I want us to build a mobile case-picking robot for grocery warehouses: a driverless pallet truck that picks as it goes. It drives along the rack, takes cartons off the stored pallets and stacks the order on the pallet it carries. Our customers can't find pickers, and the lifting wears out the ones they have. We'd build to order, one warehouse at a time, about 12 a year. Buyers set it against wages, so it can be a dear machine. Spend on what keeps it running, not on tooling that 12 a year can't repay.

Cases weigh up to 30 kg, measure 300 x 200 to 600 x 400 mm across, and are plain, slightly porous cardboard. Their tops are 0.3 to 2.7 m above the floor, with 250 mm free above them. Aisles are 2.4 m wide. From the middle it must reach cases whose centres lie 700 mm behind the rack face, on both sides, at one case a minute while parked. It must pick up its own 1200 x 800 pallet (EN 13698), carry 1000 kg on it, and reach every place on it.

On the move, stay within 1 m wide and 3.6 m long with the pallet. Doors are 4.2 m high and the beams are at 6 m. Keep it under 2 t without the order, because of the goods lifts. It should do 1 m/s on flat, dry concrete among people (ISO 3691-4) and run four hours between charges. We have machining, sheet-metal and welding bays, printers and an assembly hall, plus outside firms for castings, mouldings, extrusions, gears, heat treatment, coatings and circuit boards.

---

**What the aisle asks**

From the middle of a 2.4 m aisle, a case 700 mm behind the rack face is 1.9 m from the truck's centreline. I design for 2.1 m. The picker must also turn with a case inside the 1.2 m to either rack. Drawn in to 700 mm, a 600 x 400 carton sweeps √(1000² + 200²) = 1020 mm, so it fits.

The picker stands between the power unit and the order pallet, with its slewing axis 627 mm from the pallet's end. The far corner case is then about 1.75 m away. Above the power unit it would need almost a metre more reach. The picker stands on the frame that lifts the pallet, so its height above the pallet never changes.

**An arm that stands up when it draws in**

A 1.4 m stroke is the hard part. A plain sliding beam would push its tail 1.4 m out behind, into the opposite rack. A telescope needs several stages; each overlap adds play at the tip, and hose and leads must follow every stage. A jointed arm with 2.1 m reach is heavy, and its elbow wants more than 250 mm of headroom.

I choose a rigid chain: fourteen links at 150 mm pitch, hinged at the top and butting at the bottom. Weight keeps it straight. Drawn in, it turns upward round a 150 mm bend and stands against a mast. The price is height, because the mast rises with the carriage.

At full reach the load and arm give about 800 N m at the root. The pins sit roughly 67 mm above the butting faces, so a pin carries 800/0.067 = 12 kN. Two 20 mm knuckles on 14 mm bushes see 12,000/(2 x 20 x 14) = 21 MPa. Needle rollers on the pins run between hardened tracks. With pins 150 mm apart, each roller takes about 3 kN.

The carriage climbs behind two steel tubes, 152 x 102 x 4.8 mm, with the arm passing between them. About 1 kN m at 2.75 m height bends the pair ML²/2EI = 2 mm, and the slope drops the gripper 3 to 4 mm more. Stress is trivial; stiffness sets the section. The cheeks fit the 164 mm gap with only 2.5 mm between their screw heads and the tubes.

**Holding porous cardboard**

Side clamps need gaps between cases, so I lift by suction. Four 80 mm cups seal on 68 mm: at 0.65 bar below ambient each holds 3632 mm² x 0.065 = 236 N, or 944 N against a 294 N case. The cups cover 260 x 176 mm, inside the smallest carton. A 25 m³/h vane pump feeds the leaks. Slewing at 40°/s² pushes 30 kg sideways with 44 N, about 7 N m on a 300 mm high case. The narrow pairs of cups resist (944 − 294) x 0.048 = 31 N m.

The cups have no shut-off valves, so one open cup loses the grip. The lift starts only when the vacuum switch reports all four sealed. A cup that opens later would still drop the case, so before release each needs a valve that shuts when its seal breaks, and a sensor of its own, wired across the turning wrist, because the shared switch can't notice an open cup behind a shut valve. The valves must be tried on leaky cardboard. Three cups hold 3 x 236 = 708 N against 294 but resist only 236 x 0.096 − 294 x 0.048 = 8.5 N m of tilting, so the slew must ramp at only 40°/s²: at 75, which the model still has, it asks 7 x 75/40 = 13 N m.

**Keeping it upright**

One steered wheel and two fork rollers make a triangle whose edge passes only 80 mm from the slewing axis. Two castors at ±350 mm move that edge out to about 285 mm. The truck then rights itself with 1500 x 9.81 x 0.285 = 4.2 kN m, against roughly 0.9 from the outstretched arm. Rigid castors would unload the drive wheel on uneven floor; plain springs would let the column lean. So they are sprung, with dampers that lock at rest. The 300 kg lead-gel battery is welcome ballast.

**What each axis needs**

- Drive: 2.7 t at 2% rolling resistance needs 530 N, or 66 N m at the 250 mm wheel. The hub motor gives 175 N m and 1.2 m/s.
- Steering: 10 kN scrubbing at 0.6 over 40 mm asks 240 N m; the geared servo gives 400.
- Pallet lift: frame, picker and order are about 1.9 t, or 19 kN. The cylinder gives 30 kN.
- Slew: about 260 kg m² at 0.7 rad/s² asks 180 N m. 2.4 N m through 400:1 gives 700 after losses, on a sealed four-point ring.
- Lift: some 177 kg weighs 1.7 kN; motor, pinion and rack give 2.7 kN at 0.5 m/s. I prefer a rack to a belt, which would need a separate clamp in case it broke.
- Reach: I estimate 560 N for friction and the standing chain. A 25 mm lead ball screw gives 1290 N at 0.41 m/s.
- Wrist: turning a large carton takes a few newton metres; the strain wave unit gives 24.

In each fork a crank pulls a rod that swings the load roller down as the frame rises. About 7 kN on a roller, through arms of 160 and 40 mm, puts 28 kN in the rod: 56 MPa on its 20 x 25 mm bushes.

**Made twelve times a year**

Castings would need patterns, so chassis, frame and column are welded, nearly all from S355: sawn tube and bar, and plate that is laser-cut, or plasma-cut where thick. Welding pulls such frames out of true. The column's rail seats are therefore milled after welding; the pallet lift's rails and blocks lie on ground seats bedded in epoxy. Most covers are flat or folded 1.9 mm sheet. The 168 links a year justify an extruded section, sawn and milled, since more than half of a solid bar would become chips. Gripper parts are milled 6061. Small awkward shapes, such as the camera mount, are printed in nylon. Rails, rings, gearboxes, motors, scanners and pump are bought.

**Lines, assembly and service**

Seven lines run under the platform and up through the slewing ring, with 0.9 m left free for ±120° of twist. A hanging energy chain follows the carriage and a standing one follows the arm; from there the leads run inside the links.

The chassis is welded and gets its wheels, then the load frame slides in from the front. Battery, panel and covers follow, then turntable and column. By then the carriage, with its chain pinned, has been lowered into the column from above. The wrist and gripper come last. The battery rolls out to the right, the column's back covers slide off sideways without disturbing a cable, and one castor shim comes out for each 2 mm of tyre wear.

**Against the brief**

The model doesn't yet have the cups' shut-off valves and own sensors, the slew's 40°/s² ramp and the longer stop delay that goes with it, nor fork-tip sensors that can guard people at 1 m/s.

- Case height: met with the forks 40 mm up, which clears the pallet off the floor; the cups then travel from 0.22 to 3.0 m. With the forks fully up they just miss 0.3 m, so it picks with the forks low.
- Reach: met, 2.1 m against 1.9, on both sides; the whole pallet is covered. In the aisle the largest carton sweeps 1.02 m of the 1.2.
- Headroom: met; the gripper and arm stand 213 mm above the cups, leaving 37 mm to lift the case clear.
- 30 kg cases: missed for as long as one cup that opens on the way drops the case; the valves, and the sensors' leads across the wrist, are still to be worked out. Four sealed cups hold 30 kg on paper; grip on real cardboard is to be tested.
- One a minute: the longest cycle moves for about 31 s. Vision and gripping have the rest; to be tested.
- 1000 kg pallet: the lowered forks, 85 mm high and 540 mm over both, enter it, and lift force is met. I estimate 230 MPa at the fork's root weld, so that gets a load test first, and its fatigue life has to be worked out before release.
- Size on the move: met, 0.91 m of 1 over hinges and leads, 3.23 m of 3.6 long, and 3.77 m high with the frame fully raised and the carriage low, under doors of 4.2.
- Beams: met at 5.44 m of 6, carriage up and arm drawn in. Lower halls are ruled out.
- Mass: I estimate 1.5 t. Summing the assemblies gives nearer 1.7 t. Both are under 2 t; to be weighed.
- Speed: met at 1.2 m/s with the power unit leading. With the forks leading it is held to 0.3 m/s, so that direction misses 1 m/s. Is that enough for you, if it leads with the forks only to fetch a pallet? If not, the fork tips need sensors that can guard people at 1 m/s.
- Four hours: 8 usable kWh at an assumed 1.5 kW is five hours; to be tested.
- ISO 3691-4: scanners, radar and two-channel stops are there; the assessment is still to do. In a stop at 40°/s² the slew runs on 45²/(2 x 40) = 25°, which the fields must cover. That takes 45/40 = 1.1 s, so the safety controller, which now takes the torque off after 0.7 s, must be set to wait until the column stands.
- Cost: not costed.

Two more trade-offs are mine. The column's back corner swings about 140 mm beyond the truck's side, where it could strike someone. A drawn-in carton swings wider still, 1.02 m from the slewing axis. So the scanners and the fork tips' radar must be set to stop the slew for anyone in the aisle within 3.3 m of the carton's circle, or 4.3 m of the axis: a walker covers 1.6 x 1.3 = 2.1 m before the column stands, and an arm reaches 1.2 m further. The price is a pause whenever someone passes. The slot plates hang 29 mm above the floor, and less when laden, so door sills need checking.

design.py (build123d, millimetres) builds the pieces and their assembly, and ends with product, the parts list, where each made piece names the folder of its shop programs. Its other words: bodies: what moves as one, the first standing still; joins: how the copies of a body hold; joints: a tree, each at 0 in the pose drawn; stops: copies that meet at the end of a range; loops: pins that close a linkage; couples: gears, screws, belts and cables; followers: pushed along until they touch; rolls: how it runs on the floor; springs: their two ends; cables: drawn only; order: each copy with the way it comes from, and how far; show: about six seconds of the product at work; along: threaded on before the wire is fixed; carries: the load of its use; yearly: how many are made in a year; spec: the ratings, loads, sizes and flows of such a product; drives: what moves each axis; tools: tool points with their payload; unit: two parts of one bought reducer or screw; tolerances: datums, sizes and fits that matter, by piece. Part 1 of 7:

FILE: design.py
"""Mobile case-picking robot: a driverless pallet truck with a slewing column, a rigid-chain arm and a vacuum gripper."""

import math
from collections import namedtuple
from contextlib import contextmanager
from types import SimpleNamespace

from build123d import *


# ======================================== sizes ========================================
# The slew axis stands at the origin, the power unit at +y, the pallet at -y.

# Stock gauges and screw sizes
T2, T3, T5, T6, T8, T10, T13, T16, T19, T25 = 1.9, 3.04, 4.76, 6.35, 7.94, 9.53, 12.7, 15.88, 19.05, 25.4
CLEAR = {3: 3.4, 4: 4.5, 5: 5.5, 6: 6.6, 8: 9, 10: 11, 12: 13.5, 16: 17.5}  # ISO 273 medium
PITCH = {3: 0.5, 4: 0.7, 5: 0.8, 6: 1, 8: 1.25, 10: 1.5, 12: 1.75, 16: 2}
CAP_HEAD = {3: 5.5, 4: 7, 5: 8.5, 6: 10, 8: 13, 10: 16, 12: 18, 16: 24}  # ISO 4762
HEX_KEY = {3: 2.5, 4: 3, 5: 4, 6: 5, 8: 6, 10: 8, 12: 10, 16: 14}
BUTTON_HEAD = {4: (7.6, 2.2), 5: (9.5, 2.75), 6: (10.5, 3.3)}  # ISO 7380
LARGE_WASHERS = {5: (5.3, 15, 1.2), 6: (6.4, 18, 1.6)}  # ISO 7093
SUNK_HEAD = 26.9  # ISO 10642 M12
G14, G14_PITCH = 13.16, 1.337  # ISO 228 G1/4
LEAD_IN, PLAY, PRESS = 0.5, 0.04, 0.03
Clip = namedtuple("Clip", "thick groove slot wide lug")
CLIPS = {12: Clip(1, 11.5, 1.1, 1.8, 3.3), 20: Clip(1.2, 19, 1.3, 2.6, 4)}  # DIN 471
PIN_END = 3  # shaft beyond the inner flank of a circlip groove
SKIM = 0.5  # a seat's face lies so deep in its plate
# Every cut edge of sheet and plate is brushed to a break of 0.2 to 0.5 before it is bent, welded or coated; the break isn't drawn

SLEW, RAISED, ARM_Z, REACH = -4, 40, 855, 1530
SLEW_LIMIT, PALLET_STROKE, LIFT_RANGE, REACH_MIN, REACH_MAX = 120, 120, (-472, 2310), 700, 2100

# Power unit: outside
HALF_WIDTH, SILL, SHOULDER, ROOF_Z, LEAN = 440, 60, 950, 1182, 22
INSIDE = HALF_WIDTH - T2
ROOF_HALF = INSIDE - (ROOF_Z - SHOULDER) * math.tan(math.radians(LEAN))
POST_Y, POST_WIDE, POST_CAP_HIGH, POST_VENT, COWL_Y = 390, 100, 98, (8, 260), 446
SEAM_Y, PANEL_END_Y, SEAM = 700, 1230, 3
NOSE_Y, NOSE_HALF = 1398, 300
NOSE_KNEE_Y = NOSE_Y - (INSIDE - NOSE_HALF)
SLOT_TOP, BUMPER_HIGH, DOOR_TOP, DOOR_END_Y = 265, 65, 874, 1192
COVER_BEND, BUMPER_BEND, RISER_BEND = 2, 9, 3
HATCH_Y, HATCH_Z = (468, 672), (95, 775)
DOOR_Y = {-1: SEAM_Y, 1: 912}  # the right door is the shorter, and leaves the battery's way free
BATTERY_HATCH_Y, BATTERY_HATCH_Z, BAY_SCREW_Z = (534, 886), (128, 775), (300, 480, 740, 840)
HINGE_Z, HINGE_LEAF, HINGE_HOLES, HINGE_LONG, HINGE_THICK = (330, 825), 15, 30, 54, 7
LATCH = (1160, 600)
STOP_Y, DISPLAY_Y, SHOULDER_UP = 620, 1010, 165  # up the shoulder's slope
DISPLAY_SIZE, DISPLAY_HOLES = (170, 110, 14), (140, 80)
ANTENNA_Y, ANTENNA_DOWN, ANTENNA_LONG, ANTENNA_STUD = 1150, 60, 55, (10, 10, 1)  # down the slope from the display; diameter, length and pitch
POST_X, POST_HIGH, POST_SIDE, POST_FOOT_HOLES, POST_TOE = -230, 950, 50.8, (-45, 45), -60
FAN, FAN_Z, FAN_HOLES = (120, 38), 840, [(x, z) for x in (-52.5, 52.5) for z in (-52.5, 52.5)]
FAN_SLOT, FAN_SLOT_PITCH, FAN_SLOTS, ROOF_FANS = 8.4, 11.6, 10, [(x, 700) for x in (-250, -120, 10)]  # three fans draw air up past battery and pump
EXHAUST_AT, EXHAUST_THREAD, EXHAUST_TAIL = (100, 800), (20, 14, 1.5), 40  # the pump blows out through the roof; diameter, length and pitch
NAV_HOLES = [(x, y) for x in (-36, 36) for y in (-36, 36)]

# Power unit: frame
BULK_Y, PARTITION_Y, PORTAL_Y = 539, 870, 1205
BULK_MID, PARTITION_MID, PORTAL_MID = BULK_Y + T19 / 2, PARTITION_Y + T13 / 2, PORTAL_Y + T13 / 2
BAY_Y = PARTITION_Y + T13
DECK_Z, SHELF_Z, CASTOR_HIGH, WALL_X = 348, 720, 128, 245
DECK_TOP, FLOOR_TOP = DECK_Z + T19, SILL + T19
FRONT_SCREW_Z, BAND_SCREW_Z, STILE_SCREW_Z, BUMPER_SCREW_Z = (200, 480, 740, 915), 915, (400, 720, 915), 95
ROOF_SCREW_X, REAR_WALL_SCREWS = (-320, 320), [(-250, 1155), (250, 1155)]
NOSE_SCREW_X, NOSE_SCREW_Y, WHEEL_GUARD_Z, BRACE_X = (-200, 200), 1244, (160, 235), 335
SPACER_D, SPACERS = 19.05, [(s * x, z) for s in (-1, 1) for x, z in ((300, 665), (300, 860), (200, 1120))]
SPACER_LONG = BULK_Y - COWL_Y - T2
BULK_WINDOWS = [(-215, 215, 160, 640), *((s * x0, s * x1, *z) for s in (-1, 1) for x0, x1, *z in ((60, 250, 740, 1080), (310, 390, 160, 640), (325, 395, 720, 950)))]
PARTITION_WINDOWS = [(-200, 200, 120, 280), (-270, 270, 380, 640), (-260, 260, 740, 1100), *((s * 345, s * 410, 600, 860) for s in (-1, 1))]
BATTERY, BATTERY_Y, BATTERY_Z, BATTERY_PLUG = (790, 306, 560), 714, 129, 50  # it rolls out to the right, over the bumper
BED_ROLLER, BED_AXLE_D, BED_X, BED_HALF = (40, 270), 12, range(-360, 361, 180), 136
BED_Z = BATTERY_Z - BED_ROLLER[0] / 2
KEEPER, KEEPER_HOLES, TRAY_SCREWS, TRAY_THREAD = (31.75, 100, 76.2), (-36, 36), [(y, 15) for y in (-15, 15)], 16
KEEPER_X = BATTERY[0] / 2 + KEEPER[0] / 2
COLLECTOR_AT, COLLECTOR, COLLECTOR_EAR, COLLECTOR_HOLES, CHARGE_LEAD = (0, 835), (150, 50, 22), 8, [(-88, 0), (88, 0)], (-200, 925)
CASTOR_AT, CASTOR_D, CASTOR_WIDE, CASTOR_TRAIL, CASTOR_HOLES = (350, 990), 100, 50, 34, [(x, y) for x in (-40, 40) for y in (-52.5, 52.5)]
CASTOR_STROKE, CASTOR_POT, CASTOR_SPRING = (-6, 13), (70, 200), (56, 10, 38, 148)  # out and in; diameter, height; outside, wire, foot, top
CASTOR_FLANGE, CASTOR_PAD_LAP, CASTOR_SHIMS = (110, 135, 10), 18, 3  # a shim comes out for each 2 mm that the drive tyre wears
CASTOR_PAD_Z = CASTOR_HIGH + T13
CASTOR_Z = CASTOR_PAD_Z - CASTOR_SHIMS * T2
CASTOR_PISTON, CASTOR_PORT, CASTOR_VALVE = (40, 166, 176), (32, 178), (36, 50, 9)  # diameter, foot, top; the valve's seat, out and up; diameter, length, thread
SCANNER_AT, SCANNER_HOLES = (378, 1185), [(0, -35), (0, 35)]
SMALL_SCANNER, SMALL_SCANNER_EAR, SMALL_SCANNER_HOLES, SCAN_HIGH, SCAN_SOCKET = (80, 95), 5, [(-47, 0), (47, 0)], 67, 25
NOSE_SCANNER, NOSE_LEAD, SCAN_SLOT = (-180, 1352, 103), (-205, 1262), (476, 20)
DECK_LEADS, DECK_GROMMET_D, RIB_GROMMET_D = [CHARGE_LEAD, NOSE_LEAD, *((side * SCANNER_AT[0], SCANNER_AT[1] - 90) for side in (-1, 1))], 40, 20
PUMP_AT, PUMP_HOLES, PUMP_OUTLET = (-150, 680), [(x, y) for x in (-120, 120) for y in (-100, 100)], (150, 0, 100)
TANK_AT, TANK_HOLES = (270, 640), [(-70, 0), (70, 0)]
PANEL_SIZE, PANEL_Z, PANEL_SCREWS = (660, 640), 800, [(x, z) for x in (-305, 305) for z in (-295, 270)]
# Units on the panel: width, height, depth, and their places from the panel's middle
UNITS = {"Vision computer": ((230, 130, 80), [(-160, 225)]), "Motion controller": ((150, 110, 80), [(60, 225)]), "Network switch": ((50, 110, 80), [(200, 225)]),
         "Servo drive": ((55, 170, 130), [(x, 10) for x in (-270, -195, -120, -45)]), "Traction controller": ((150, 170, 70), [(100, 10)]), "Safety controller": ((90, 110, 110), [(260, 10)]),
         "Converter": ((160, 90, 70), [(-170, -215)]), "Contactor": ((70, 90, 70), [(0, -215)]), "Main fuse": ((40, 90, 40), [(100, -215)]), "Isolator": ((70, 90, 70), [(200, -215)]),
         "Fuse block": ((80, 100, 60), [(283, -215)]), "Pump driver": ((60, 90, 50), [(-285, -215)]), "Charge contactor": ((44, 90, 70), [(-62, -215)]), "Control fuse block": ((54, 100, 60), [(264, 225)])}
EAR, EAR_THICK = 9, 3  # a unit's two screws stand this far beyond its ends
# The trunk from the power unit to the column: each line's diameter, and its place across the bundle
TRUNK = {"slew": (12, -42), "lift": (18, -25), "vacuum": (16, -6), "reach": (12, 10), "supply": (10, 23), "control": (8, 34), "data": (7, 44)}
CLEAT_AT, CLEAT_HALF, CLEAT_SCREWS = (108, 670), (134, 22, 24), (-58, 58)

# Steered drive wheel
WHEEL_Y, WHEEL_D, WHEEL_WIDE, WHEEL_WEB, WHEEL_PCD = 1130, 250, 80, (5, 20), 64
HUB_X, HUB_PILOT, HUB_PCD = 48, 100, 150
STEER_TEETH, STEER_RING_HIGH, STEER_BORE, STEER_INNER_PCD, STEER_OUTER_PCD = 84, 40, 110, 150, 218
FORK_PLATE_Z, RIB_Y = DECK_Z - STEER_RING_HIGH - T16, 20
HUB_CABLE_D, HUB_CABLE_BEND, HUB_CLIP, HUB_CLIP_Z, HUB_CLIP_HOLE, HUB_CLIP_LEGS = 21, 65, (27.6, 15), 400, 19.5, 2  # the clip's outside and width
CABLE_GUARD_X, CABLE_GUARD_Z, CABLE_GUARD_HALF = -31, WHEEL_D + 15, 27  # the guard's two faces toward the hub motor's cable

# Gears and servo gear motors
Gear = namedtuple("Gear", "module teeth wide bore key sunk")
PINION, SLEW_PINION, BACKLASH, ROOT_RADIUS = Gear(3, 21, 30, 22, 6, 0), Gear(6, 20, 45, 25, 8, 13), 0.15, 0.5
KEY_HIGH = {5: 2.3, 6: 2.8, 8: 3.3}  # DIN 6885 depth in the hub
Servo = namedtuple("Servo", "flange pcd screw pilot gear_d gear_long frame long reach pinion")
STEER_SERVO = Servo(90, 100, 6, 70, 80, 100, 60, 150, 26, PINION)
SLEW_SERVO = Servo(115, 130, 8, 90, 110, 125, 80, 180, 30, SLEW_PINION)
LIFT_SERVO = Servo(130, 150, 8, 100, 115, 140, 130, 210, 39, PINION)
SERVO_FLANGE, WASHER_D = 12, 32
PILOT_PLAY = 3  # a motor is shifted on its screws to set the backlash
STEER_MOTOR_X = PINION.module * (STEER_TEETH + PINION.teeth) / 2

# Profile rails, ISO 12090 sizes 30 and 20
Rail = namedtuple("Rail", "wide high waist pitch screw hole head sink top gap block long along across deep")
RAIL30 = Rail(28, 26, 20.5, 80, 8, 9, 14, 12, 45, 6, 60, 97.4, 40, 40, 12)
RAIL20 = Rail(20, 17.5, 14.6, 60, 5, 6, 9.5, 8.5, 30, 4.6, 44, 77.5, 36, 32, 6)

# Load frame; its forks fit a 1200 x 800 pallet (EN 13698)
FORK_X, FORK_WIDE, FORK_WEB, FORK_TOP, FORK_BOTTOM, FORK_TIP = 190, 160, T10, 85 + RAISED, 20 + RAISED, -1777
PLATFORM_TOP, PLATFORM_FRONT, PLATFORM_REAR, TONGUE_HALF = 180, -425, 385, 330
PLATFORM_Z = PLATFORM_TOP - T13
OUTRIGGER_Y, OUTRIGGER_Z = (-400, -60, 340), 112
GUARD_HALF, GUARD_TOP, GUARD_SCREWS = 305, 179, (-250, 0, 250)
BACK_HALF, BACK_TOP, KNEE_X, TRAY_Y, TRAY_Z = 320, 570, 295, (-220, 270), FORK_BOTTOM + 15
BACK_WINDOW, BACK_WINDOW_AT = (140, 290, 30), (130, 375)
FRAME_RAIL_Y = BULK_Y + SKIM
BACK_Y = FRAME_RAIL_Y - RAIL30.top + SKIM
FRAME_RAIL_X, FRAME_RAIL_Z, FRAME_RAIL_LONG, FRAME_BLOCK_Z = 255, 450, 480, (310, 510)
CYLINDER_Y, CYLINDER_PINS, EYE_R = BACK_Y - T19 / 2, (610, 1080), 22
# The rails and blocks lie on ground seats, which are screwed into pockets after welding: width, length and corner radius
RAIL_SEAT, BLOCK_SEAT, SEAT_THICK, SEAT_RIM = (40, FRAME_RAIL_LONG + 46, 8), (66, 280, 8), 4.5, 2
RAIL_SEAT_SCREWS, BLOCK_SEAT_SCREWS = [(0, end * (FRAME_RAIL_LONG / 2 + 12)) for end in (-1, 1)], [(0, end * 30) for end in (-1, 1)]
BLOCK_SEAT_Z, POCKET_DEEP = sum(FRAME_BLOCK_Z) / 2, SKIM + SEAT_THICK
FORK_LIP, FORK_WINDOW, ROD_NOTCH, PALLET_STOP = 10, (-1586, -1350), (32, 170), (120, T19, 38.1)
FORK_TONGUE = (150, 15, 0.25)  # a fork's top runs on under the platform in two tongues: their length, width at the end and gap to the web
WEB_HEEL = (120, 20)  # run and rise of a web's rear end, under which the pin of the crank's tip goes in
FRONT_SCANNER, TIP_SENSOR, TIP_SENSOR_Y, TIP_SENSOR_HOLES = (400, -330), (90, 46, 34), FORK_TIP + 35, [(-36, 0), (36, 0)]
TIP_LEAD, TIE_LEAD, OUTRIGGER_LEAD = (FORK_TIP + 100, FORK_TOP - 27), (96, FORK_TOP - 15), (315, 138)  # holes for the sensors' leads

# Linkage of the load rollers
LOAD_ROLLER_D, LOAD_ROLLER_WIDE = 82, 100
SWING, LEVER, ROD_LONG, WHEEL_ARM_ANGLE, CRANK_ANGLE = 160, 40, 1680, 50, 135  # 1000 kg on the forks pull each rod with 28 kN, 56 MPa in its bushes
PIVOT_D, PIVOT_BUSH, LINK_PIN_D, TUBE_D, TUBE_LONG, SLOT_ROLLER_D = 20, 23, 20, 34.925, 136, 36
SHIM_D, SHIM_THICK = 28, 2  # DIN 988; one lies at each end of a pivot tube
PIN_SEAT, PIN_EYE = LINK_PIN_D - PRESS, LINK_PIN_D + PLAY  # each pin is pressed into its plates, and only bush or eye turns on it
PIVOT_BUSH_LONG, EYE_BUSH, EYE_BUSH_LONG, EYE_D, ROD_DEEP, SWING_WIDE, BOSS_D = 30, 23, 25, 38, 16, 40, 47
JAW, ARM_GAP = 27, LOAD_ROLLER_WIDE + 1  # between the two plates that straddle a rod, and a roller
JAW_HALF = JAW / 2 + T13
WHEEL_PIVOT, CRANK_Z = (-1380, 60 + RAISED), 64 + RAISED
DROP = WHEEL_PIVOT[1] - LOAD_ROLLER_D / 2
SWING_ANGLE = math.degrees(math.asin(DROP / SWING))
CRANK_ARM, SLOT_ROLLER_Z = 152, 57  # the slot lies high enough for its plate to clear a sill with the truck laden
CRANK_DIP = math.degrees(math.asin((CRANK_Z - SLOT_ROLLER_Z) / CRANK_ARM))


def polar(radius, angle, centre=(0, 0)):
    return centre[0] + radius * math.cos(math.radians(angle)), centre[1] + radius * math.sin(math.radians(angle))


def ring(diameter, count, start=0, centre=(0, 0)):
    return [polar(diameter / 2, start + 360 * k / count, centre) for k in range(count)]


HUB_BOLTS = ring(HUB_PCD, 6, 30)
LOAD_AXLE = polar(SWING, 180 + SWING_ANGLE, WHEEL_PIVOT)
ROD_FRONT = polar(LEVER, 180 + SWING_ANGLE + WHEEL_ARM_ANGLE, WHEEL_PIVOT)
CRANK_LEVER = polar(LEVER, CRANK_ANGLE - CRANK_DIP)
ROD_SLOPE = math.degrees(math.asin((CRANK_Z + CRANK_LEVER[1] - ROD_FRONT[1]) / ROD_LONG))
ROD_REAR = polar(ROD_LONG, ROD_SLOPE, ROD_FRONT)
CRANK_PIVOT = (ROD_REAR[0] - CRANK_LEVER[0], CRANK_Z)
CRANK_TIP = polar(CRANK_ARM, -CRANK_DIP, CRANK_PIVOT)

# Turntable
TABLE_D, TABLE_TOP, SKIRT_HIGH = 880, 258, 38
TABLE_Z = TABLE_TOP - T19
SKIRT_SEAM, SKIRT_GAP, SKIRT_SCREWS, SKIRT_THREAD, GEAR_GUARD_R, GEAR_GUARD_HIGH = 156.5, 0.5, 14, 13, 431, 52
SKIRT_ANGLES = [SKIRT_SEAM + 360 * (k + 0.5) / SKIRT_SCREWS for k in range(SKIRT_SCREWS)]
SLEW_TEETH, RING_BOLTS, RING_OUTER_PCD, RING_INNER_PCD, RING_RACE, RING_BORE, RING_GRIP = 100, 24, 545, 455, 500, 420, 43
RING_SEAT, RING_PROUD = (480, 580, 24), 1  # bore, outside and height; its face stands proud of the platform, and the turntable is recessed as much
RING_Z = PLATFORM_TOP + RING_PROUD
RING_RECESS = (RING_BORE - 10, RING_RACE + 0.2)  # centres the turntable on the inner ring
KEY_HOLE_D, SERVICE_D, SERVICE_HOLES = 16, 24, [polar(RING_OUTER_PCD / 2, a) for a in (115, 335)]  # the slew brings each outer screw and grease nipple under one of these
SLEW_MOTOR_ANGLE = 147.6  # on a tooth of the ring
SLEW_CENTRES = SLEW_PINION.module * (SLEW_TEETH + SLEW_PINION.teeth) / 2
SLEW_MOTOR_AT = polar(SLEW_CENTRES, SLEW_MOTOR_ANGLE)
ACCESS_D, ACCESS_SCREWS = 140, [(-80, SLEW_CENTRES), (80, SLEW_CENTRES)]  # the slew pinion is drawn off through the platform here
DOG_R, DOG_ANGLE, OVERRUN, STOP_BLOCK, STOP_BLOCK_HOLE = 390, 17, 3, (50, 55), 29
BUFFER_D, BUFFER_HIGH, END_BUFFER_D, END_BUFFER_HIGH, END_BUFFER_STUD = 25, 30, 50, 50, 14
TRUNK_HOLE, TRUNK_AT, TRUNK_BEND, TRUNK_SLOT, LINING = (108, 70, 15), (0, 140), 54, (59, 85, 372), 2  # width, length and corner radius; in the foot, half width, front and rear

# Column
GAP_HALF, UPRIGHT, UPRIGHT_WALL, UPRIGHT_CORNER = 82, (152.4, 101.6), T5, 9.5
COLUMN_HIGH = 3342
COLUMN_HALF, COLUMN_TOP = GAP_HALF + UPRIGHT[0], TABLE_TOP + COLUMN_HIGH
SIGHT_X, SIGHT_D, SIGHT_Z, PAD_X, PAD_Z = 118, 24, (298, 528, 762), (106, 130), (271, 326, 381)
SIGHT_COVER, SIGHT_COVER_SCREWS = (42, 54, 9), [(x, PAD_Z[1]) for x in PAD_X]
GUSSET_Y, GUSSET_X, GUSSET_KNEE, GUSSET_TOP, GUSSET_WINDOW = 50, 410, 372, 690, (333, 490)
CASING_Y, CASING_BACK, CASING_PITCH, CASING_LONG, CASING_SCREW_Y, CASING_SCREWS = 66, 330, 1112, 1098, 81, (-480, -160, 160, 480)
CASING_HALF, CASING_SCREW_X, CASING_BACK_LONG = COLUMN_HALF + 21, COLUMN_HALF + 13, CASING_LONG - 12
FOOT_TOP = TABLE_TOP + T19
CASING_Z = [FOOT_TOP + 0.6 + CASING_LONG / 2 + k * CASING_PITCH for k in range(3)]
HOOP_Z, HOOP_WIDE, HOOP_TIP, HOOP_KNEE = [FOOT_TOP + k * CASING_PITCH - T13 for k in (1, 2)], 28, (8, 45), 85  # its arms taper toward the riser
HOOP_BACK = CASING_BACK + HOOP_WIDE
TRUNK_Y = HOOP_BACK + CLEAT_HALF[1]
LIFTING_X, LIFTING_FOOT, LIFTING_EYE, LIFTING_EYE_D, LIFTING_RIM = 174, (15, 100), (105, 50), 26, 30  # the eyes stand over the finished column's centre of mass
FOOT_BOLTS, FOOT_DOWELS = [(s * x, y) for s in (-1, 1) for x, y in ((52, 35), (262, 98), (264, 290), (160, 362))], [(-118, 362), (118, 362)]
LIFT_RAIL_X, LIFT_RAIL_Z, LIFT_RAIL_LONG, SEAT_WIDE, SEAT_Z = 112, 1865, 3170, 34.925, (280, 1865, 3560)  # each seat is two lengths of bar
SEAT_Y = UPRIGHT[1] + T13
RACK_SIDE, RACK_TEETH, RACK_BELOW, RACK_HOLE, RACK_HOLES = 28.575, 308, 56, 15.5, 18
RACK_PITCH = math.pi * PINION.module
RACK_LONG = RACK_TEETH * RACK_PITCH
RACK_SEAT_LONG = math.floor(RACK_LONG / 2)
LIFT_PINION = (164, 940)
RACK_X, RACK_Z = LIFT_PINION[0] + PINION.module * PINION.teeth / 2, LIFT_PINION[1] - RACK_BELOW * RACK_PITCH
RACK_SCREWS = [RACK_LONG * (k + 0.5) / RACK_HOLES for k in range(RACK_HOLES)]
LIFT_STOP, LIFT_STOP_SCREWS, LIFT_BUFFER_X = (50.8, 63.5, 69), (30, 50), 195  # carriage, rails, rack and energy chain leave the buffers their whole stroke of 35
TOP_BUFFER = (LIFT_RAIL_X + (LIFT_STOP[0] - RAIL30.wide) / 2, 167)

# Energy chain of the lift; it hangs from the upper hoop, beside the column
CARRIER, CARRIER_INSIDE, CARRIER_END, CARRIER_HOLES = (110, 35), (90, 25), 40, (-50, 50)
CARRIER_X, CARRIER_R, CARRIER_LONG, CARRIER_Z, CARRIER_MID = -350, 125, 1880, (2850, 1930), 7  # its fixed and its moving end; the trunk's lane in its middle
EAR_Y = TRUNK_Y + 30
CARRIER_Y = (EAR_Y - CARRIER[1] / 2, EAR_Y - CARRIER[1] / 2 - 2 * CARRIER_R)
ARCH_AT, ANCHOR_SCREWS, ANCHOR_BAR = ((CARRIER_X + CARRIER_MID) / 2, CARRIER_Z[0] + CARRIER_END + 15), (-200, -85, 85), (25, 75)  # the bar's edges above the hoop
TROUGH, TROUGH_Z = (124, 70), (1550, CARRIER_Z[0] - 10)  # inside width and depth
TROUGH_SCREWS = [(CARRIER_X + x, z) for x in (-44, 44) for z in (HOOP_Z[1] + 50, TROUGH_Z[1] - 20)]

# Chain arm
LINK, LINK_WIDE, LINK_DEEP, LINK_WALL, LINK_CORNER, LUG_R, LAP_PLAY = 150, 76.2, 88.9, 14, 2, 14, 0.2
LINKS, BEND_R, FOLD, GUIDED = 14, 150, 92, 13  # so many of its hinges run between the tracks
LINK_HALF, LINK_BOTTOM = LINK_WIDE / 2, LUG_R - LINK_DEEP
KNUCKLE, LAP_END = (10, 30), LUG_R + 0.6
WINDOW_HALF, WINDOW_HIGH, WINDOW_R = 38, 45, 15
CHAIN_PIN_D, CHAIN_BUSH, CHAIN_BUSH_LONG, ROLLER_D, ROLLER_WIDE = 12, 14, KNUCKLE[1] - KNUCKLE[0], 32, 15  # NATR12 rollers
WRIST_OFFSET, HEAD_LONG, TAIL_LONG, TAIL_BLOCKS = 200, 152, 240, (110, 190)
HEAD_SCREWS, VALVE_Y, VALVE_SCREWS = [(y, z) for y in (-70, -125) for z in (-22, -52)], -85, (-22, 22)
TAIL_SEAT = (10, 3.5)  # for the heads of the rail blocks' screws
TAIL_SCREWS = [(s * (LINK_HALF - LINK_WALL / 2), z) for s in (-1, 1) for z in (-10, -55)]

# Carriage
PLATE_Y, PLATE_HALF, PLATE_Z, LIFT_BLOCK_Z = SEAT_Y + RAIL30.top, 230, (800, 1100), (840, 1050)
PLATE_PAD = 25  # the plate is raised where it meets the lift's upper buffer
MAST_Y, MAST, MAST_Z, MAST_SCREWS = PLATE_Y + T25, (76.2, 50.8), 800, [(x, z) for x in (-20, 20) for z in (830, 950, 1070)]
RISE_Y = MAST_Y - RAIL20.top + LINK_BOTTOM  # the pin line of the standing chain
BEND = (RISE_Y - BEND_R, ARM_Z + BEND_R)
SIDE_GUIDE_Y, SIDE_GUIDE_SCREWS, SIDE_PLAY = (-315, -95), (-280, -205, -130), 0.5
CHEEK_X, CHEEK_NOSE, CHEEK_BROW, CHEEK_SCREWS = LINK_HALF + SIDE_PLAY + T19, -378, -258, (830, 940, 1060)
CHEEK_HEEL = (10, 812)  # from here back its lower edge stays above the column's foot and its bolts
TIES, TIE_D = [(-140, 985), (-215, 925)], 25.4
TRACK_WIDE, TRACK_PLAY, GUIDE_PLAY, TRACK_TOP, INNER_TRACK_TOP = 25, 0.15, 0.4, 1040, 1090
TRACK_NOSE, TRACK_RAMP = -426, (60, 2)
TRACK_OFFSET = ROLLER_D / 2 + TRACK_WIDE / 2
OUTER_SCREWS = [*((y, ARM_Z - TRACK_OFFSET) for y in (-360, -290, -220, -130)), *(polar(BEND_R + TRACK_OFFSET, a, BEND) for a in (-70, -35, 0))]
OUTER_DOWELS = [(-325, ARM_Z - TRACK_OFFSET), polar(BEND_R + TRACK_OFFSET, -18, BEND)]
INNER_SCREWS = [*((y, ARM_Z + TRACK_OFFSET) for y in (-240, -170, -100)), polar(BEND_R - TRACK_OFFSET, -50, BEND), (RISE_Y - TRACK_OFFSET, 1050)]
INNER_DOWELS = [(-205, ARM_Z + TRACK_OFFSET), polar(BEND_R - TRACK_OFFSET, -18, BEND)]
GUIDE, GUIDE_SCREWS = (15.875, 25.4), (1058, 1084)
GUIDE_AT = (CHEEK_X - GUIDE[0] / 2, RISE_Y + ROLLER_D / 2 + GUIDE_PLAY + GUIDE[1] / 2)
TAIL_RAIL_Z, TAIL_RAIL_LONG, REACH_BUFFER = 1920, 1620, (-42, PLATE_Y + T25 / 2)
SCREW_AT, SCREW_Z, SCREW_D, SCREW_LEAD, NUT_D, NUT_PCD, NUT_ANGLES = (-112, 238), 964, 25, 25, 47, 60, (30, 150, 210, 330)  # SFE2525 nut
BRACKET_Z, BRACKET_SCREWS, SUPPORT_D, SUPPORT_HOLES = 932, (-90, -150, -205), 57, ring(70, 4, 45)  # FK20 support unit
BELT_TEETH, BELT_PITCH, BELT_WIDE, BELT_CENTRES, BELT_ANGLE, PULLEY_Z = (60, 20), 5, 15, 94.6, 146, 870  # HTD 5M, 400 long
BELT_SLACK, BELT_GUARD_Z, BELT_GUARD_SCREWS, MOTOR_SLOT = (-5, 1), 864, [(-215, 215), (-145, 312)], 6.35  # the motor slides so far along the belt
PULLEY_KEY, PULLEY_BORES, PULLEY_HUBS, LOCK_NUT = (5, 25, 3), (17, 14), (36, 30), (20, 1, 10)  # DIN 6885 width, length and depth in the shaft; thread, pitch and height
NUT_ARM_THICK, NUT_BORE, LEAD_HOLE_D, LEAD_HOLE = 37.5, 47.5, 40, (0, 117)  # the arm's hose and leads go down this hole into the tail
REACH_MOTOR_AT, REACH_MOTOR_HOLES = polar(BELT_CENTRES, BELT_ANGLE, SCREW_AT), ring(70, 4, 45)
MAST_HEAD_SCREWS, HEAD_BUFFER = [(x, MAST_Y + MAST[1] / 2) for x in (-20, 20)], (22, 151)
WING_Y, WING_Z, WING_SCREWS, WING_BEND = -14, (982, 1072), [(y, z) for y in (-40, -62) for z in (1002, 1052)], 15
WING_DOWELS, WING_BLEND = [(-51, z) for z in (991, 1063)], 45
RISER_X, RISER, RISER_HIGH, RISER_WINDOWS = -295, (100, 30), 965, range(125, 945, 45)
BRACKET_ON_RISER = [(x, RISER_HIGH - z) for x in (-36, -6) for z in (8, 52.5)]  # the energy chain's bracket
LEFT_POST, LEFT_POST_Z, LEFT_POST_SCREWS, LEFT_LAMP_Z, SIDE_CAMERA_Z = 31.75, (775, 1330), (1060, 1110, 1200), 1220, 985
RIGHT_POST, RIGHT_POST_X, RIGHT_POST_Z, RIGHT_POST_SCREWS, RIGHT_LAMP_Z = 19.05, 248, (1036, 1420), (1045, 1063), 1285
LAMP, LAMP_HOLES = (34, 190, 22), (-80, 80)
JUNCTION, JUNCTION_AT, JUNCTION_HOLES = (40, 28, 20), (165, 1056), [(-14, 0), (14, 0)]
WRIST_DRIVE, WRIST_DRIVE_AT = (125, 75, 45), (-172, 930)

# Between the left upright and the standing chain the lines lie in a duct on the cheek, each so high above it
LEAD_HEIGHTS = {"camera": 19, "board": 24.5, "motor": 33, "reach": 44.5, "lift": 60, "vacuum": 77.5}
LEAD_DUCT_OUTSIDE, LEAD_DUCT_INSIDE = [(10.3, 0), (10.3, 66), (8.2, 90)], [(3, 16), (9.1, 56), (9.1, 66), (7, 90)]  # half width and height
LEAD_DUCT_X, LEAD_DUCT_Y, LEAD_DUCT_LUG = -CHEEK_X - LEAD_DUCT_OUTSIDE[0][0], (-4, 135), (20, 8)
LEAD_DUCT_SCREWS = (LEAD_DUCT_Y[0] - LEAD_DUCT_LUG[0] / 2, LEAD_DUCT_Y[1] + LEAD_DUCT_LUG[0] / 2)

# Energy chain of the reach; it stands behind the mast, and bends the hose at 7.5 diameters
ARM_LINES = {"vacuum": (16, -11.5), "motor": (9, 1.3), "board": (5, 8.6), "camera": (5, 13.9)}  # diameter, and place across the chain
LOOP, LOOP_INSIDE, LOOP_HOLES, LOOP_R, LOOP_LONG = (56, 28), (44, 20), (-15, 15), 120, 1100
LOOP_X = (200, 200 - 2 * LOOP_R)  # its fixed and its moving end
LOOP_TROUGH, LOOP_TROUGH_Z = (60, 84, 45), (1470, 2750)  # inside width, and the depths of the front and the rear flange
LOOP_Y, LOOP_SEAT_X = MAST_Y + MAST[1] + T10 + T2 + LOOP_TROUGH[0] / 2, (LOOP_X[0] + LOOP[1] / 2, LOOP_X[1] + LOOP[1] / 2)
TROUGH_ARM_X, TROUGH_ARM_HIGH, TROUGH_ARM_Z, ARM_ON_MAST, TROUGH_ON_ARM = (-8, 182), 38.1, (1500, 2100), (3, 27), (144, 170)
SADDLE_LANE, SADDLE_WIDE, SADDLE_FLOOR, SADDLE_HIGH, SADDLE_WALL, SADDLE_BEND = -56, 18, 10, 46, 3, 48
SADDLE_TOWER, SADDLE_SEAT, SADDLE_BOSS, SADDLE_SCREWS = 180, 6, (22, 35), [(-82, 184), (-3, 153)]
SADDLE_KNEE = (SADDLE_LANE, LEAD_HOLE[1] - SADDLE_LANE)

# Wrist and gripper; heights from the seat of the size 17 strain wave unit
CUP_D, CUP_HIGH, CUP_Z, CUPS = 80, 23, 696, [(x, y) for x in (-90, 90) for y in (-48, 48)]
OUTPUT_Z, INPUT_Z, WAVE_BODY, WAVE_DEEP, WAVE_FLANGE = -20, 35.5, 64, 28.5, 7
WAVE_BOLTS, OUTPUT_BOLTS, INPUT_BOLTS = ring(74, 12, 15), ring(40, 12, 15), ring(25.5, 6)
GRIPPER_THICK, FEED_HIGH = 18.5, 25  # both are faced where they seal
SEAT_Z_WRIST = CUP_Z + CUP_HIGH + GRIPPER_THICK - OUTPUT_Z
BARREL_D, BARREL_HIGH, FLAT_Z, BARREL_SCREWS, MOUNT_SCREWS = 88.9, 64, 19, [(y, z) for y in (-14, 14) for z in (34, 54)], (14, 34)
STATOR_D, STATOR_Z, STACK, ROTOR_BORE, ROTOR_TOP, STUB_D, STUB_TOP = 60, 42, 10, 33, 56.5, 8, 103.5
BEARING_D, BEARING_WIDE, BRAKE_Z, BRAKE_HIGH, BRAKE_BOLTS = 19, 6, 73.5, 29, ring(48, 3, 30)
PLATE_BOLTS, CAP_BOLTS, CAP_TOP = ring(78, 4, 45), ring(78, 2, 66), 116.5
BOARD_D, BOARD_Z, BOARD_THICK, BOARD_HOLES = 66, 108.6, 1.6, ring(56, 4, 45)
BOARD_PLUGS = {"switch": (-11, 25), "valve": (-4, 27), "drive": (3.6, 27), "home": (11.2, 25)}  # seen from above; its parts face down
CAMERA, CAMERA_AT, CAMERA_HOLES = (90, 25, 25), (-100, 57), (-22.5, 22.5)
MANIFOLD, MANIFOLD_AT, MANIFOLD_PORTS, MANIFOLD_SCREWS = (31.75, 60, 25.4), (-58, 128), (20, 47), [(-11, -33.5), (11, -33.5)]
MANIFOLD_INLET, INPUT_SEAT, MAGNET_SEAT, KEY_DEEP = 9, 32.04, (6.1, 2), 1.2
SWITCH_AT, SWITCH_HOLES = (-200, -34), (-26, 26)
GAUGE_PORT, GAUGE_ELBOW, SWITCH_PORT, SENSE_TUBE = 13, (11, 14), (39, 9), 4  # the switch's tube from the manifold
GAUGE_AT = (MANIFOLD_AT[0] - GAUGE_PORT, MANIFOLD_AT[1] - MANIFOLD[2] / 2 - GAUGE_ELBOW[0])
HOSE_D, FITTING_HIGH = 12, 26
# The hoses end on a fixed ring, whose groove opens onto the turning gripper plate between two O-rings
FEED_R, FEED_FLAT, FEED_GAP, FEED_PORT, FEED_SUNK = 65, 63, 0.4, (-7, 9, 11.5), (6, 3.5)  # a port's height, thread and depth
FEED_Z, FEED_RECESS = OUTPUT_Z + FEED_GAP, 89.5
FEED_GROOVE, SEAL_GROOVE, SEAL_BORES, SEAL_CORD = (51, 6.35, 12), (3.969, 2.25), (84, 114), 3  # radius, width, depth; width, depth
CUP_R, CUP_ANGLES, GRIPPER_ARM = math.hypot(*CUPS[0]), [math.degrees(math.atan2(y, x)) for x, y in CUPS], 32
DUCT_D, DUCT_Z, PLUG_THREAD, DUCT_INLET, CUP_PORT = 6.8, 12, 9.9, (7.5, 11), (11.5, 13.6)  # an inlet's bore and depth; a cup's thread and depth
HOME_SWITCH, HOME_Z, HOME_SCREWS, HOME_THREAD = (24, 14, 21), OUTPUT_Z + 1.5, [(x, -2) for x in (-7, 7)], 7  # a magnet in one arm passes under it
HOME_MAGNET = polar(9, CUP_ANGLES[-1] + 90, polar(FEED_FLAT + HOME_SWITCH[1] / 2, CUP_ANGLES[-1]))
APRON_Z, APRON_SCREW_Z, APRON_ANGLES, APRON_SEAT, APRON_THREAD = -17, -11, (-111, -69), 10.5, 7  # the camera mount reaches down in front of the feed ring

# Bought units
SOCKET_D, POWER_SOCKET_D, SOCKET_HIGH, BUFFER_STUD, GROMMET_D = 26, 46, 18, 12, 14  # M23 sockets bear 30 A, M40 sockets 70 A
RING_HIGH, STEER_RACE, HUB_FLANGE, HUB_SOCKET, HUB_PLUG, HUB_END = 55, 184, 14, 150, 130, 205
CYLINDER_D, CYLINDER_GLAND = 70, 750
LIFT_MOTOR_NECK, LIFT_MOTOR_AXIS, LIFT_PLUG, PLUG_LONG, REACH_MOTOR_LONG = 75, 76, 310, 45, 170
SUPPORT_FLANGES, SUPPORT_LONG, NUT_FLANGE, PULLEY_HUB, PULLEY_WIDE = (15, 11), 53, 12, 9, 20
LAMP_EAR, BEACON_X, BEACON_HIGH, VALVE_HIGH, SWITCH_DEEP, PANEL_SPACER = 8, -7, 150, 36, 15, 10
PUMP_Z = SHELF_Z + T6 + PANEL_SPACER  # air passes between the pump and the shelf over the battery

# The work
PALLET, PALLET_Y, PALLET_DECK = (800, 1200, 150), -1227, 45
HELD_CASE, HELD_CASE_AT = (330, 300, 280), (-35, -40)
CASES = {"White case": ((186, 285, 230), [(-305, -1625), (-115, -1625)]), "Bottle case": ((376, 250, 230), [(-205, -1352), (178, -1665), (200, -770)]),
         "Brown case": ((350, 180, 232), [(-208, -1135), (208, -1435)]), "Flat case": ((290, 250, 245), [(-175, -915)])}


def track(run):
    """The pin line, so far behind the arm's last pin: level, round the bend, then straight up."""
    level = BEND[0] + REACH - WRIST_OFFSET
    if run < level:
        return BEND[0] - level + run, ARM_Z
    if run < level + BEND_R * math.pi / 2:
        return polar(BEND_R, math.degrees((run - level) / BEND_R) - 90, BEND)
    return RISE_Y, BEND[1] + run - level - BEND_R * math.pi / 2


def chain_pins(start=0):
    """The pins from tail to head, each one link from the last along the track."""
    runs = [start]
    for _ in range(LINKS):
        near, far = runs[-1], runs[-1] + 2 * LINK
        for _ in range(40):
            middle = (near + far) / 2
            near, far = (middle, far) if math.dist(track(middle), track(runs[-1])) < LINK else (near, middle)
        runs.append(near)
    return [track(run) for run in runs[::-1]]


PINS = chain_pins()
LINK_ANGLES = [90, *(math.degrees(math.atan2(a[1] - b[1], a[0] - b[0])) for a, b in zip(PINS, PINS[1:])), 0]
REACH_RANGE = [round(PINS[0][1] - chain_pins(REACH - reach)[0][1]) for reach in (REACH_MIN, REACH_MAX)]
NUT_ARM_Z = PINS[0][1] + TAIL_LONG
HORN_TOP = round(NUT_ARM_Z - REACH_RANGE[1] - BUFFER_HIGH - 1)
NUT_ARM_TOP = NUT_ARM_Z + NUT_ARM_THICK
LOOP_Z = (NUT_ARM_TOP + SADDLE_TOWER - sum(REACH_RANGE) / 2, NUT_ARM_TOP + SADDLE_TOWER)  # the reach's energy chain leaves its two ends here
MAST_TOP = math.ceil(NUT_ARM_TOP + SADDLE_BOSS[1] - REACH_RANGE[0] + BUFFER_HIGH + 0.3)
LIFT_STOP_Z = PLATE_Z[1] + PLATE_PAD + LIFT_RANGE[1] + END_BUFFER_HIGH + 1

# ======================================== features that many pieces share ========================================
UP, DOWN, RIGHT, LEFT, REAR, FRONT = (0, 0, 1), (0, 0, -1), (1, 0, 0), (-1, 0, 0), (0, 1, 0), (0, -1, 0)
CUT, SIDES = Mode.SUBTRACT, ((-1, "left"), (1, "right"))


def rect(x0, x1, y0, y1, radius=0, mode=Mode.ADD):
    with Locations(((x0 + x1) / 2, (y0 + y1) / 2)):
        if radius:
            RectangleRounded(abs(x1 - x0), abs(y1 - y0), radius, mode=mode)
        else:
            Rectangle(abs(x1 - x0), abs(y1 - y0), mode=mode)


def shape(*corners):
    """A flat outline through corners (x, y), or (x, y, radius) where it is rounded."""
    if sum(a[0] * b[1] - b[0] * a[1] for a, b in zip(corners, corners[1:] + corners[:1])) < 0:
        corners = corners[::-1]
    with BuildSketch() as flat:
        Polygon(*[corner[:2] for corner in corners], align=None)
        for x, y, radius in (corner for corner in corners if len(corner) == 3):
            fillet(flat.vertices().sort_by_distance((x, y, 0))[0], radius)
    return flat.sketch


def both_sides(*corners):
    """The right half of an outline, followed by its mirror image."""
    return [*corners, *((-x, *rest) for x, *rest in corners[::-1])]


def folded(points, thick, radius):
    """The section of a folded sheet: one face runs through the points, and the metal lies to their right."""
    ways = [(Vector(*b) - Vector(*a)).normalized() for a, b in zip(points, points[1:])]
    near, far = [], []
    for k, point in enumerate(points):
        before, after = ways[max(k - 1, 0)], ways[min(k, len(ways) - 1)]
        mitre = (before + after).cross(Vector(UP)) * (thick / (1 + before.dot(after)))
        turn = before.cross(after).Z
        radii = [(), ()] if abs(turn) < 1e-9 else [(radius,), (radius + thick,)][::1 if turn > 0 else -1]
        near.append((*point, *radii[0]))
        far.append((point[0] + mitre.X, point[1] + mitre.Y, *radii[1]))
    return shape(*near, *far[::-1])


def circles(diameter, points, mode=CUT):
    with Locations(*points):
        Circle(diameter / 2, mode=mode)


def block(x0, x1, y0, y1, z0, z1, mode=Mode.ADD):
    with Locations(((x0 + x1) / 2, (y0 + y1) / 2, (z0 + z1) / 2)):
        Box(abs(x1 - x0), abs(y1 - y0), abs(z1 - z0), mode=mode)


def aim(point, way):
    """A place whose z axis points that way."""
    return Location(Plane(origin=point, z_dir=way))


def rods(diameter, length, way, points, mode=Mode.ADD):
    with Locations(*[aim(point, way) for point in points]):
        Cylinder(diameter / 2, length, align=(Align.CENTER, Align.CENTER, Align.MIN), mode=mode)


def disc(diameter, z0, z1, at=(0, 0), mode=Mode.ADD):
    rods(diameter, z1 - z0, UP, [(*at, z0)], mode)


def bores(diameter, depth, way, points):
    rods(diameter, depth, way, points, CUT)


def blind_threads(size, depth, way, points):
    """Tapped so deep, with the tap drill two pitches further."""
    bores(size, depth, way, points)
    bores(size - PITCH[size], depth + 2 * PITCH[size], way, points)


def at_z(points, z):
    return [(x, y, z) for x, y in points]


def at_y(points, y):
    return [(x, y, z) for x, z in points]


def at_x(points, x):
    return [(x, y, z) for y, z in points]


def shifted(points, centre):
    return [(x + centre[0], y + centre[1]) for x, y in points]


def turned(*profile):
    """The half section (radius, z) of a round piece, ready to revolve."""
    return Plane.XZ * shape(*profile)


def teeth(module, count):
    """Involute teeth of 20 degrees, 2.25 modules deep, the first on +x."""
    pitch = module * count / 2
    base, root, tip = pitch * math.cos(math.radians(20)), pitch - 1.25 * module, pitch + module

    def half(radius):
        involute = [math.tan(a) - a for a in (math.acos(base / pitch), math.acos(min(base / radius, 1)))]
        return math.degrees((math.pi * module / 2 - BACKLASH) / (2 * pitch) + involute[0] - involute[1])

    start, blend = max(base, root), ROOT_RADIUS * module
    foot, beside = math.sqrt(root * (root + 2 * blend)), half(start) + math.degrees(math.asin(blend / (root + blend)))
    with BuildLine() as one:
        Spline(*[polar(radius, half(radius)) for radius in (start + (tip - start) * (k / 6) ** 1.5 for k in range(7))])
        if foot < base:  # a pinion's flank runs on inside the base circle, into the hob's root radius
            Line(polar(base, half(base)), polar(foot, half(base)))
            RadiusArc(polar(foot, half(base)), polar(root, beside), blend)
        mirror(about=Plane.XZ)
        gap = beside if foot < base else half(start)
        CenterArc((0, 0), tip, -half(tip), 2 * half(tip))
        CenterArc((0, 0), root, gap, 360 / count - 2 * gap)
    with BuildSketch() as wheel:
        make_face([edge.rotate(Axis.Z, 360 * k / count) for k in range(count) for edge in one.edges()])
    return wheel.sketch


def rail_holes(rail, length):
    count = round(length / rail.pitch)
    return [(k - (count - 1) / 2) * rail.pitch for k in range(count)]


def block_holes(rail, centre):
    return shifted([(x * rail.across / 2, z * rail.along / 2) for x in (-1, 1) for z in (-1, 1)], centre)


def opening(size, centre, mode=CUT):
    with Locations(centre):
        RectangleRounded(*size, mode=mode)


def seat_pockets(seat, z):
    wide, long, corner = seat
    for side in (-1, 1):
        opening((wide + 2 * SEAT_RIM, long + 2 * SEAT_RIM, corner + SEAT_RIM), (side * FRAME_RAIL_X, z), Mode.ADD)


def on_both_seats(points, z):
    return [point for side in (-1, 1) for point in shifted(points, (side * FRAME_RAIL_X, z))]


def radial(angle):
    return *polar(1, angle), 0


def servo_holes(servo, centre=(0, 0)):
    return ring(servo.pcd, 4, 45, centre)


FRAME_RAIL_HOLES = [(0, z) for z in rail_holes(RAIL30, FRAME_RAIL_LONG)]
FRAME_BLOCKS = [(side * FRAME_RAIL_X, z) for side in (-1, 1) for z in FRAME_BLOCK_Z]
LIFT_BLOCKS = [(side * LIFT_RAIL_X, z) for side in (-1, 1) for z in LIFT_BLOCK_Z]


# ======================================== power unit: welded chassis ========================================
def body_section(bottom):
    return shape(*both_sides((INSIDE, bottom), (INSIDE, SHOULDER, 10), (ROOF_HALF, ROOF_Z)))


def cover_threads(thick, side_z, roof_x):
    """M6 in a cross plate's edges, for the side panels and the roof."""
    for side in (-1, 1):
        blind_threads(6, 13, (-side, 0, 0), [(side * INSIDE, z, thick / 2) for z in side_z])
    blind_threads(6, 13, FRONT, [(x, ROOF_Z, thick / 2) for x in roof_x])

def make_bulkhead():
    with BuildPart() as bulkhead:
        with BuildSketch():
            add(body_section(SILL))
            for window in BULK_WINDOWS:
                rect(*window, 25, CUT)
            circles(8, on_both_seats(FRAME_RAIL_HOLES, FRAME_RAIL_Z))
            circles(5, on_both_seats(RAIL_SEAT_SCREWS, FRAME_RAIL_Z))
            circles(6, [(CLEAT_AT[0] + x, CLEAT_AT[1]) for x in CLEAT_SCREWS])
        extrude(amount=T19)
        with BuildSketch(Plane.XY.offset(T19)):
            seat_pockets(RAIL_SEAT, FRAME_RAIL_Z)
        extrude(amount=-POCKET_DEEP, mode=CUT)
        cover_threads(T19, FRONT_SCREW_Z, ROOF_SCREW_X)
    return bulkhead.part


def ground_seat(size, holes, own_holes):
    with BuildPart() as seat:
        with BuildSketch():
            RectangleRounded(*size)
            circles(CLEAR[8], holes)
            circles(CLEAR[5], own_holes)
        extrude(amount=SEAT_THICK)
    return seat.part


def make_frame_rail_seat():
    return ground_seat(RAIL_SEAT, FRAME_RAIL_HOLES, RAIL_SEAT_SCREWS)


def make_partition():
    with BuildPart() as partition:
        with BuildSketch():
            add(body_section(SILL))
            for window in PARTITION_WINDOWS:
                rect(*window, 25, CUT)
            circles(6, shifted(PANEL_SCREWS, (0, PANEL_Z)))
        extrude(amount=T13)
        cover_threads(T13, (BUMPER_SCREW_Z, BAND_SCREW_Z), (*ROOF_SCREW_X, *(POST_X + x for x in POST_FOOT_HOLES)))
        blind_threads(6, 13, LEFT, [(INSIDE, z, T13 / 2) for z in BAY_SCREW_Z])
    return partition.part


def make_portal():
    with BuildPart() as portal:
        with BuildSketch():
            add(body_section(DECK_TOP))
            add(shape(*both_sides((380, DECK_TOP), (380, SHOULDER, 30), (315, ROOF_Z - 60, 30))), mode=CUT)
            circles(6, REAR_WALL_SCREWS)
        extrude(amount=T13)
        cover_threads(T13, STILE_SCREW_Z, ROOF_SCREW_X)
    return portal.part


def make_battery_floor():
    with BuildPart() as floor:
        with BuildSketch():
            rect(8 - INSIDE, INSIDE - 8, BULK_Y + T19, PARTITION_Y)
            opening((720, 190, 25), (0, BATTERY_Y))  # lets air up past the cells
            circles(6, shifted(COLLECTOR_HOLES, COLLECTOR_AT))
            circles(8, [(side * KEEPER_X, BATTERY_Y + y) for side in (-1, 1) for y in KEEPER_HOLES])
        extrude(amount=T19)
    return floor.part


def make_roller_bar():
    """The battery's rollers drop into its notches."""
    half, top = BATTERY[0] / 2 - 5, BED_Z + 10
    with BuildPart() as bar:
        with BuildSketch():
            add(shape(*both_sides((half, FLOOR_TOP), (half, top, 5))))
            for x in BED_X:
                rect(x - BED_AXLE_D / 2 - 0.2, x + BED_AXLE_D / 2 + 0.2, BED_Z - BED_AXLE_D / 2, top + 5, 3, CUT)
        extrude(amount=T8)
    return bar.part


def make_shelf():
    with BuildPart() as shelf:
        with BuildSketch():
            rect(-400, 400, BULK_Y + T19, PARTITION_Y)
            circles(6, shifted(PUMP_HOLES, PUMP_AT) + shifted(TANK_HOLES, TANK_AT))
        extrude(amount=T6)
    return shelf.part


def make_deck():
    with BuildPart() as deck:
        with BuildSketch():
            add(shape(*both_sides((INSIDE - 8, BAY_Y), (INSIDE - 8, DOOR_END_Y - 40), (INSIDE, DOOR_END_Y - 30), (INSIDE, NOSE_KNEE_Y, 10), (NOSE_HALF, NOSE_Y, 10))))  # the doors shut on its edges
            circles(STEER_BORE - 10, [(0, WHEEL_Y)])
            circles(CLEAR[10], ring(STEER_INNER_PCD, 8, 22.5, (0, WHEEL_Y)))
            circles(STEER_SERVO.pilot + PILOT_PLAY, [(STEER_MOTOR_X, WHEEL_Y)])
            circles(STEER_SERVO.screw, servo_holes(STEER_SERVO, (STEER_MOTOR_X, WHEEL_Y)))
            circles(DECK_GROMMET_D, DECK_LEADS)
        extrude(amount=T19)
        blind_threads(6, 13, FRONT, [(x, NOSE_Y, T19 / 2) for x in NOSE_SCREW_X])
        for side in (-1, 1):
            blind_threads(6, 13, (-side, 0, 0), [(side * INSIDE, NOSE_SCREW_Y, T19 / 2)])
    return deck.part


def make_wheel_wall():
    with BuildPart() as wall:
        with BuildSketch():
            rect(BAY_Y, NOSE_Y, SILL, DECK_Z)
        extrude(amount=T13)
        blind_threads(6, 13, LEFT, [(NOSE_Y, z, T13 / 2) for z in (BUMPER_SCREW_Z, *WHEEL_GUARD_Z)])
    return wall.part


WHEEL_GUARD_SCREWS = [(side * (WALL_X + T13 / 2), z) for side in (-1, 1) for z in WHEEL_GUARD_Z]


def make_wheel_guard():
    """Shuts the scanners' slot behind the drive wheel and the steering gear."""
    with BuildPart() as guard:
        with BuildSketch():
            rect(-WALL_X - 17, WALL_X + 17, CASTOR_HIGH, SLOT_TOP - SEAM, 4)
            circles(CLEAR[6], WHEEL_GUARD_SCREWS)
            opening((*SCAN_SLOT, 4), (0, NOSE_SCANNER[2] + SCAN_HIGH))  # the nose's scanner looks out here
        extrude(amount=T2)
    return guard.part


def make_scanner_shelf():
    x, y, _ = NOSE_SCANNER
    with BuildPart() as shelf:
        with BuildSketch():
            add(shape((-WALL_X, y - 42), (x + 60, y - 42, 10), (x + 60, y + 42, 10), (-WALL_X, y + 42)))
            circles(6, shifted(SMALL_SCANNER_HOLES, (x, y)))
        extrude(amount=T6)
    return shelf.part


def make_partition_brace():
    with BuildPart() as brace:
        extrude(shape((0, 0), (200, 0), (200, 15), (15, 350), (0, 350)), amount=T10)
    return brace.part


def make_post_pad():
    """Lies under the roof, and takes the toe screws of the sensor post."""
    with BuildPart() as pad:
        with BuildSketch():
            rect(-60, 60, POST_TOE - 15, -T13 / 2)
            circles(6, [(x, POST_TOE) for x in POST_FOOT_HOLES])
        extrude(amount=T13)
    return pad.part


def make_cleat_half():
    """Two of these grip the trunk on the bulkhead, and on each hoop."""
    wide, deep, high = CLEAT_HALF
    with BuildPart() as cleat:
        block(-wide / 2, wide / 2, 0, deep, -high / 2, high / 2)
        for size, x in TRUNK.values():
            disc(size - 0.3, -high / 2, high / 2, (x, 0), CUT)
        bores(CLEAR[6], deep, REAR, [(x, 0, 0) for x in CLEAT_SCREWS])
    return cleat.part


def make_castor_plate():
    with BuildPart() as plate:
        with BuildSketch():
            add(shape((WALL_X + T13, BAY_Y), (INSIDE, BAY_Y), (INSIDE, NOSE_KNEE_Y, 10), (NOSE_HALF, NOSE_Y, 10), (WALL_X + T13, NOSE_Y)))
            opening((CASTOR_FLANGE[0] + 6, CASTOR_FLANGE[1] + 6, CASTOR_FLANGE[2]), CASTOR_AT)
            circles(CLEAR[6], shifted(SCANNER_HOLES, SCANNER_AT))
        extrude(amount=T13)
    return plate.part


def make_castor_pad():
    """Bridges the castor plate's window; the castor is bolted up against it, over shims."""
    with BuildPart() as pad:
        with BuildSketch():
            RectangleRounded(CASTOR_FLANGE[0] + 2 * CASTOR_PAD_LAP, CASTOR_FLANGE[1] + 2 * CASTOR_PAD_LAP, CASTOR_FLANGE[2])
            circles(10, CASTOR_HOLES)
            circles(CASTOR_POT[0] + 2, [(0, 0)])
        extrude(amount=T13)
    return pad.part


def make_castor_shim():
    """Open at one end, so that it is drawn out past the castor's pot."""
    with BuildPart() as shim:
        with BuildSketch():
            RectangleRounded(*CASTOR_FLANGE)
            SlotCenterPoint((CASTOR_POT[0] / 2, 0), (0, 0), CASTOR_POT[0] + 2, mode=CUT)
            circles(CLEAR[10], CASTOR_HOLES)
        extrude(amount=T2)
    return shim.part


def make_slot_plate():
    """Reaches under the platform; the crank's roller runs in its slot, and bears upward."""
    y, z = CRANK_PIVOT[0], CRANK_TIP[1]
    with BuildPart() as plate:
        with BuildSketch():
            add(shape((y + 45, z - 28, 15), (BULK_Y + 80, z - 28, 15), (BULK_Y + 80, SILL), (BULK_Y, SILL), (BULK_Y, z + 66), (y + 45, z + 42, 15)))
            circles(10, [(BULK_Y, SILL)])  # clears the bulkhead's corner and its weld
            with Locations((y + 119, z)):
                SlotCenterToCenter(84, SLOT_ROLLER_D + 0.5, mode=CUT)
        extrude(amount=T25)
    return plate.part


def make_cylinder_lug():
    reach = BULK_Y - CYLINDER_Y
    with BuildPart() as lug:
        with BuildSketch():
            add(shape((-24, -EYE_R, 4), (reach, -EYE_R), (reach, 80), (-24, 24, 20)))
            circles(PIN_SEAT, [(0, 0)])
        extrude(amount=T13)
    return lug.part


def make_cowl_spacer():
    with BuildPart() as spacer:
        disc(SPACER_D, 0, SPACER_LONG)
        blind_threads(6, 13, DOWN, [(0, 0, SPACER_LONG)])
    return spacer.part


def make_battery_keeper():
    """The left one is the battery's end stop; the right one is screwed to its tray."""
    wide, long, high = KEEPER
    with BuildPart() as keeper:
        block(-wide / 2, wide / 2, -long / 2, long / 2, 0, high)
        bores(CLEAR[8], high, UP, [(0, y, 0) for y in KEEPER_HOLES])
        bores(CLEAR[8], wide, RIGHT, [(-wide / 2, y, BATTERY_Z - FLOOR_TOP + z) for y, z in TRAY_SCREWS])
    return keeper.part


def make_wheel_fork_plate():
    with BuildPart() as plate:
        with BuildSketch():
            Circle(120)
            rect(CABLE_GUARD_X - T5, HUB_X - 5, -CABLE_GUARD_HALF - 9, CABLE_GUARD_HALF + 9, 8, CUT)  # the hub motor's cable and its guard
            circles(CLEAR[10], ring(STEER_OUTER_PCD, 8, 22.5))
        extrude(amount=T16)
    return plate.part


def make_wheel_fork_cheek():
    top = FORK_PLATE_Z - WHEEL_D / 2
    with BuildPart() as cheek:
        with BuildSketch():
            Circle(90)
            add(shape(*both_sides((90, 0), (72, top))))
            rect(-RIB_Y + 2, RIB_Y - 2, CABLE_GUARD_Z - WHEEL_D / 2, top + 20, 8, CUT)  # the cable passes to the motor's side
            circles(HUB_PILOT + 0.4, [(0, 0)])
            circles(10, HUB_BOLTS)
        extrude(amount=T19)
    return cheek.part


def make_wheel_fork_rib():
    with BuildPart() as rib:
        extrude(shape((0, 0), (32, 0), (32, -35), (8, -78), (0, -78)), amount=T13)
    return rib.part


def make_cable_guard():
    """Lies between the tyre and the hub motor's cable, and rises through the steering ring to the cable's clip."""
    line = [(CABLE_GUARD_X, HUB_CLIP_Z + 15), (CABLE_GUARD_X, CABLE_GUARD_Z), (HUB_X, CABLE_GUARD_Z)]
    with BuildPart() as guard:
        extrude(Plane.XZ * folded(line, T5, BUMPER_BEND), amount=CABLE_GUARD_HALF, both=True)
        bores(6, T5, LEFT, [(CABLE_GUARD_X, HUB_CLIP_HOLE, HUB_CLIP_Z)])
    return guard.part


def unit_holes(size, centre=(0, 0)):
    return shifted([(0, end * (size[1] / 2 + EAR)) for end in (-1, 1)], centre)
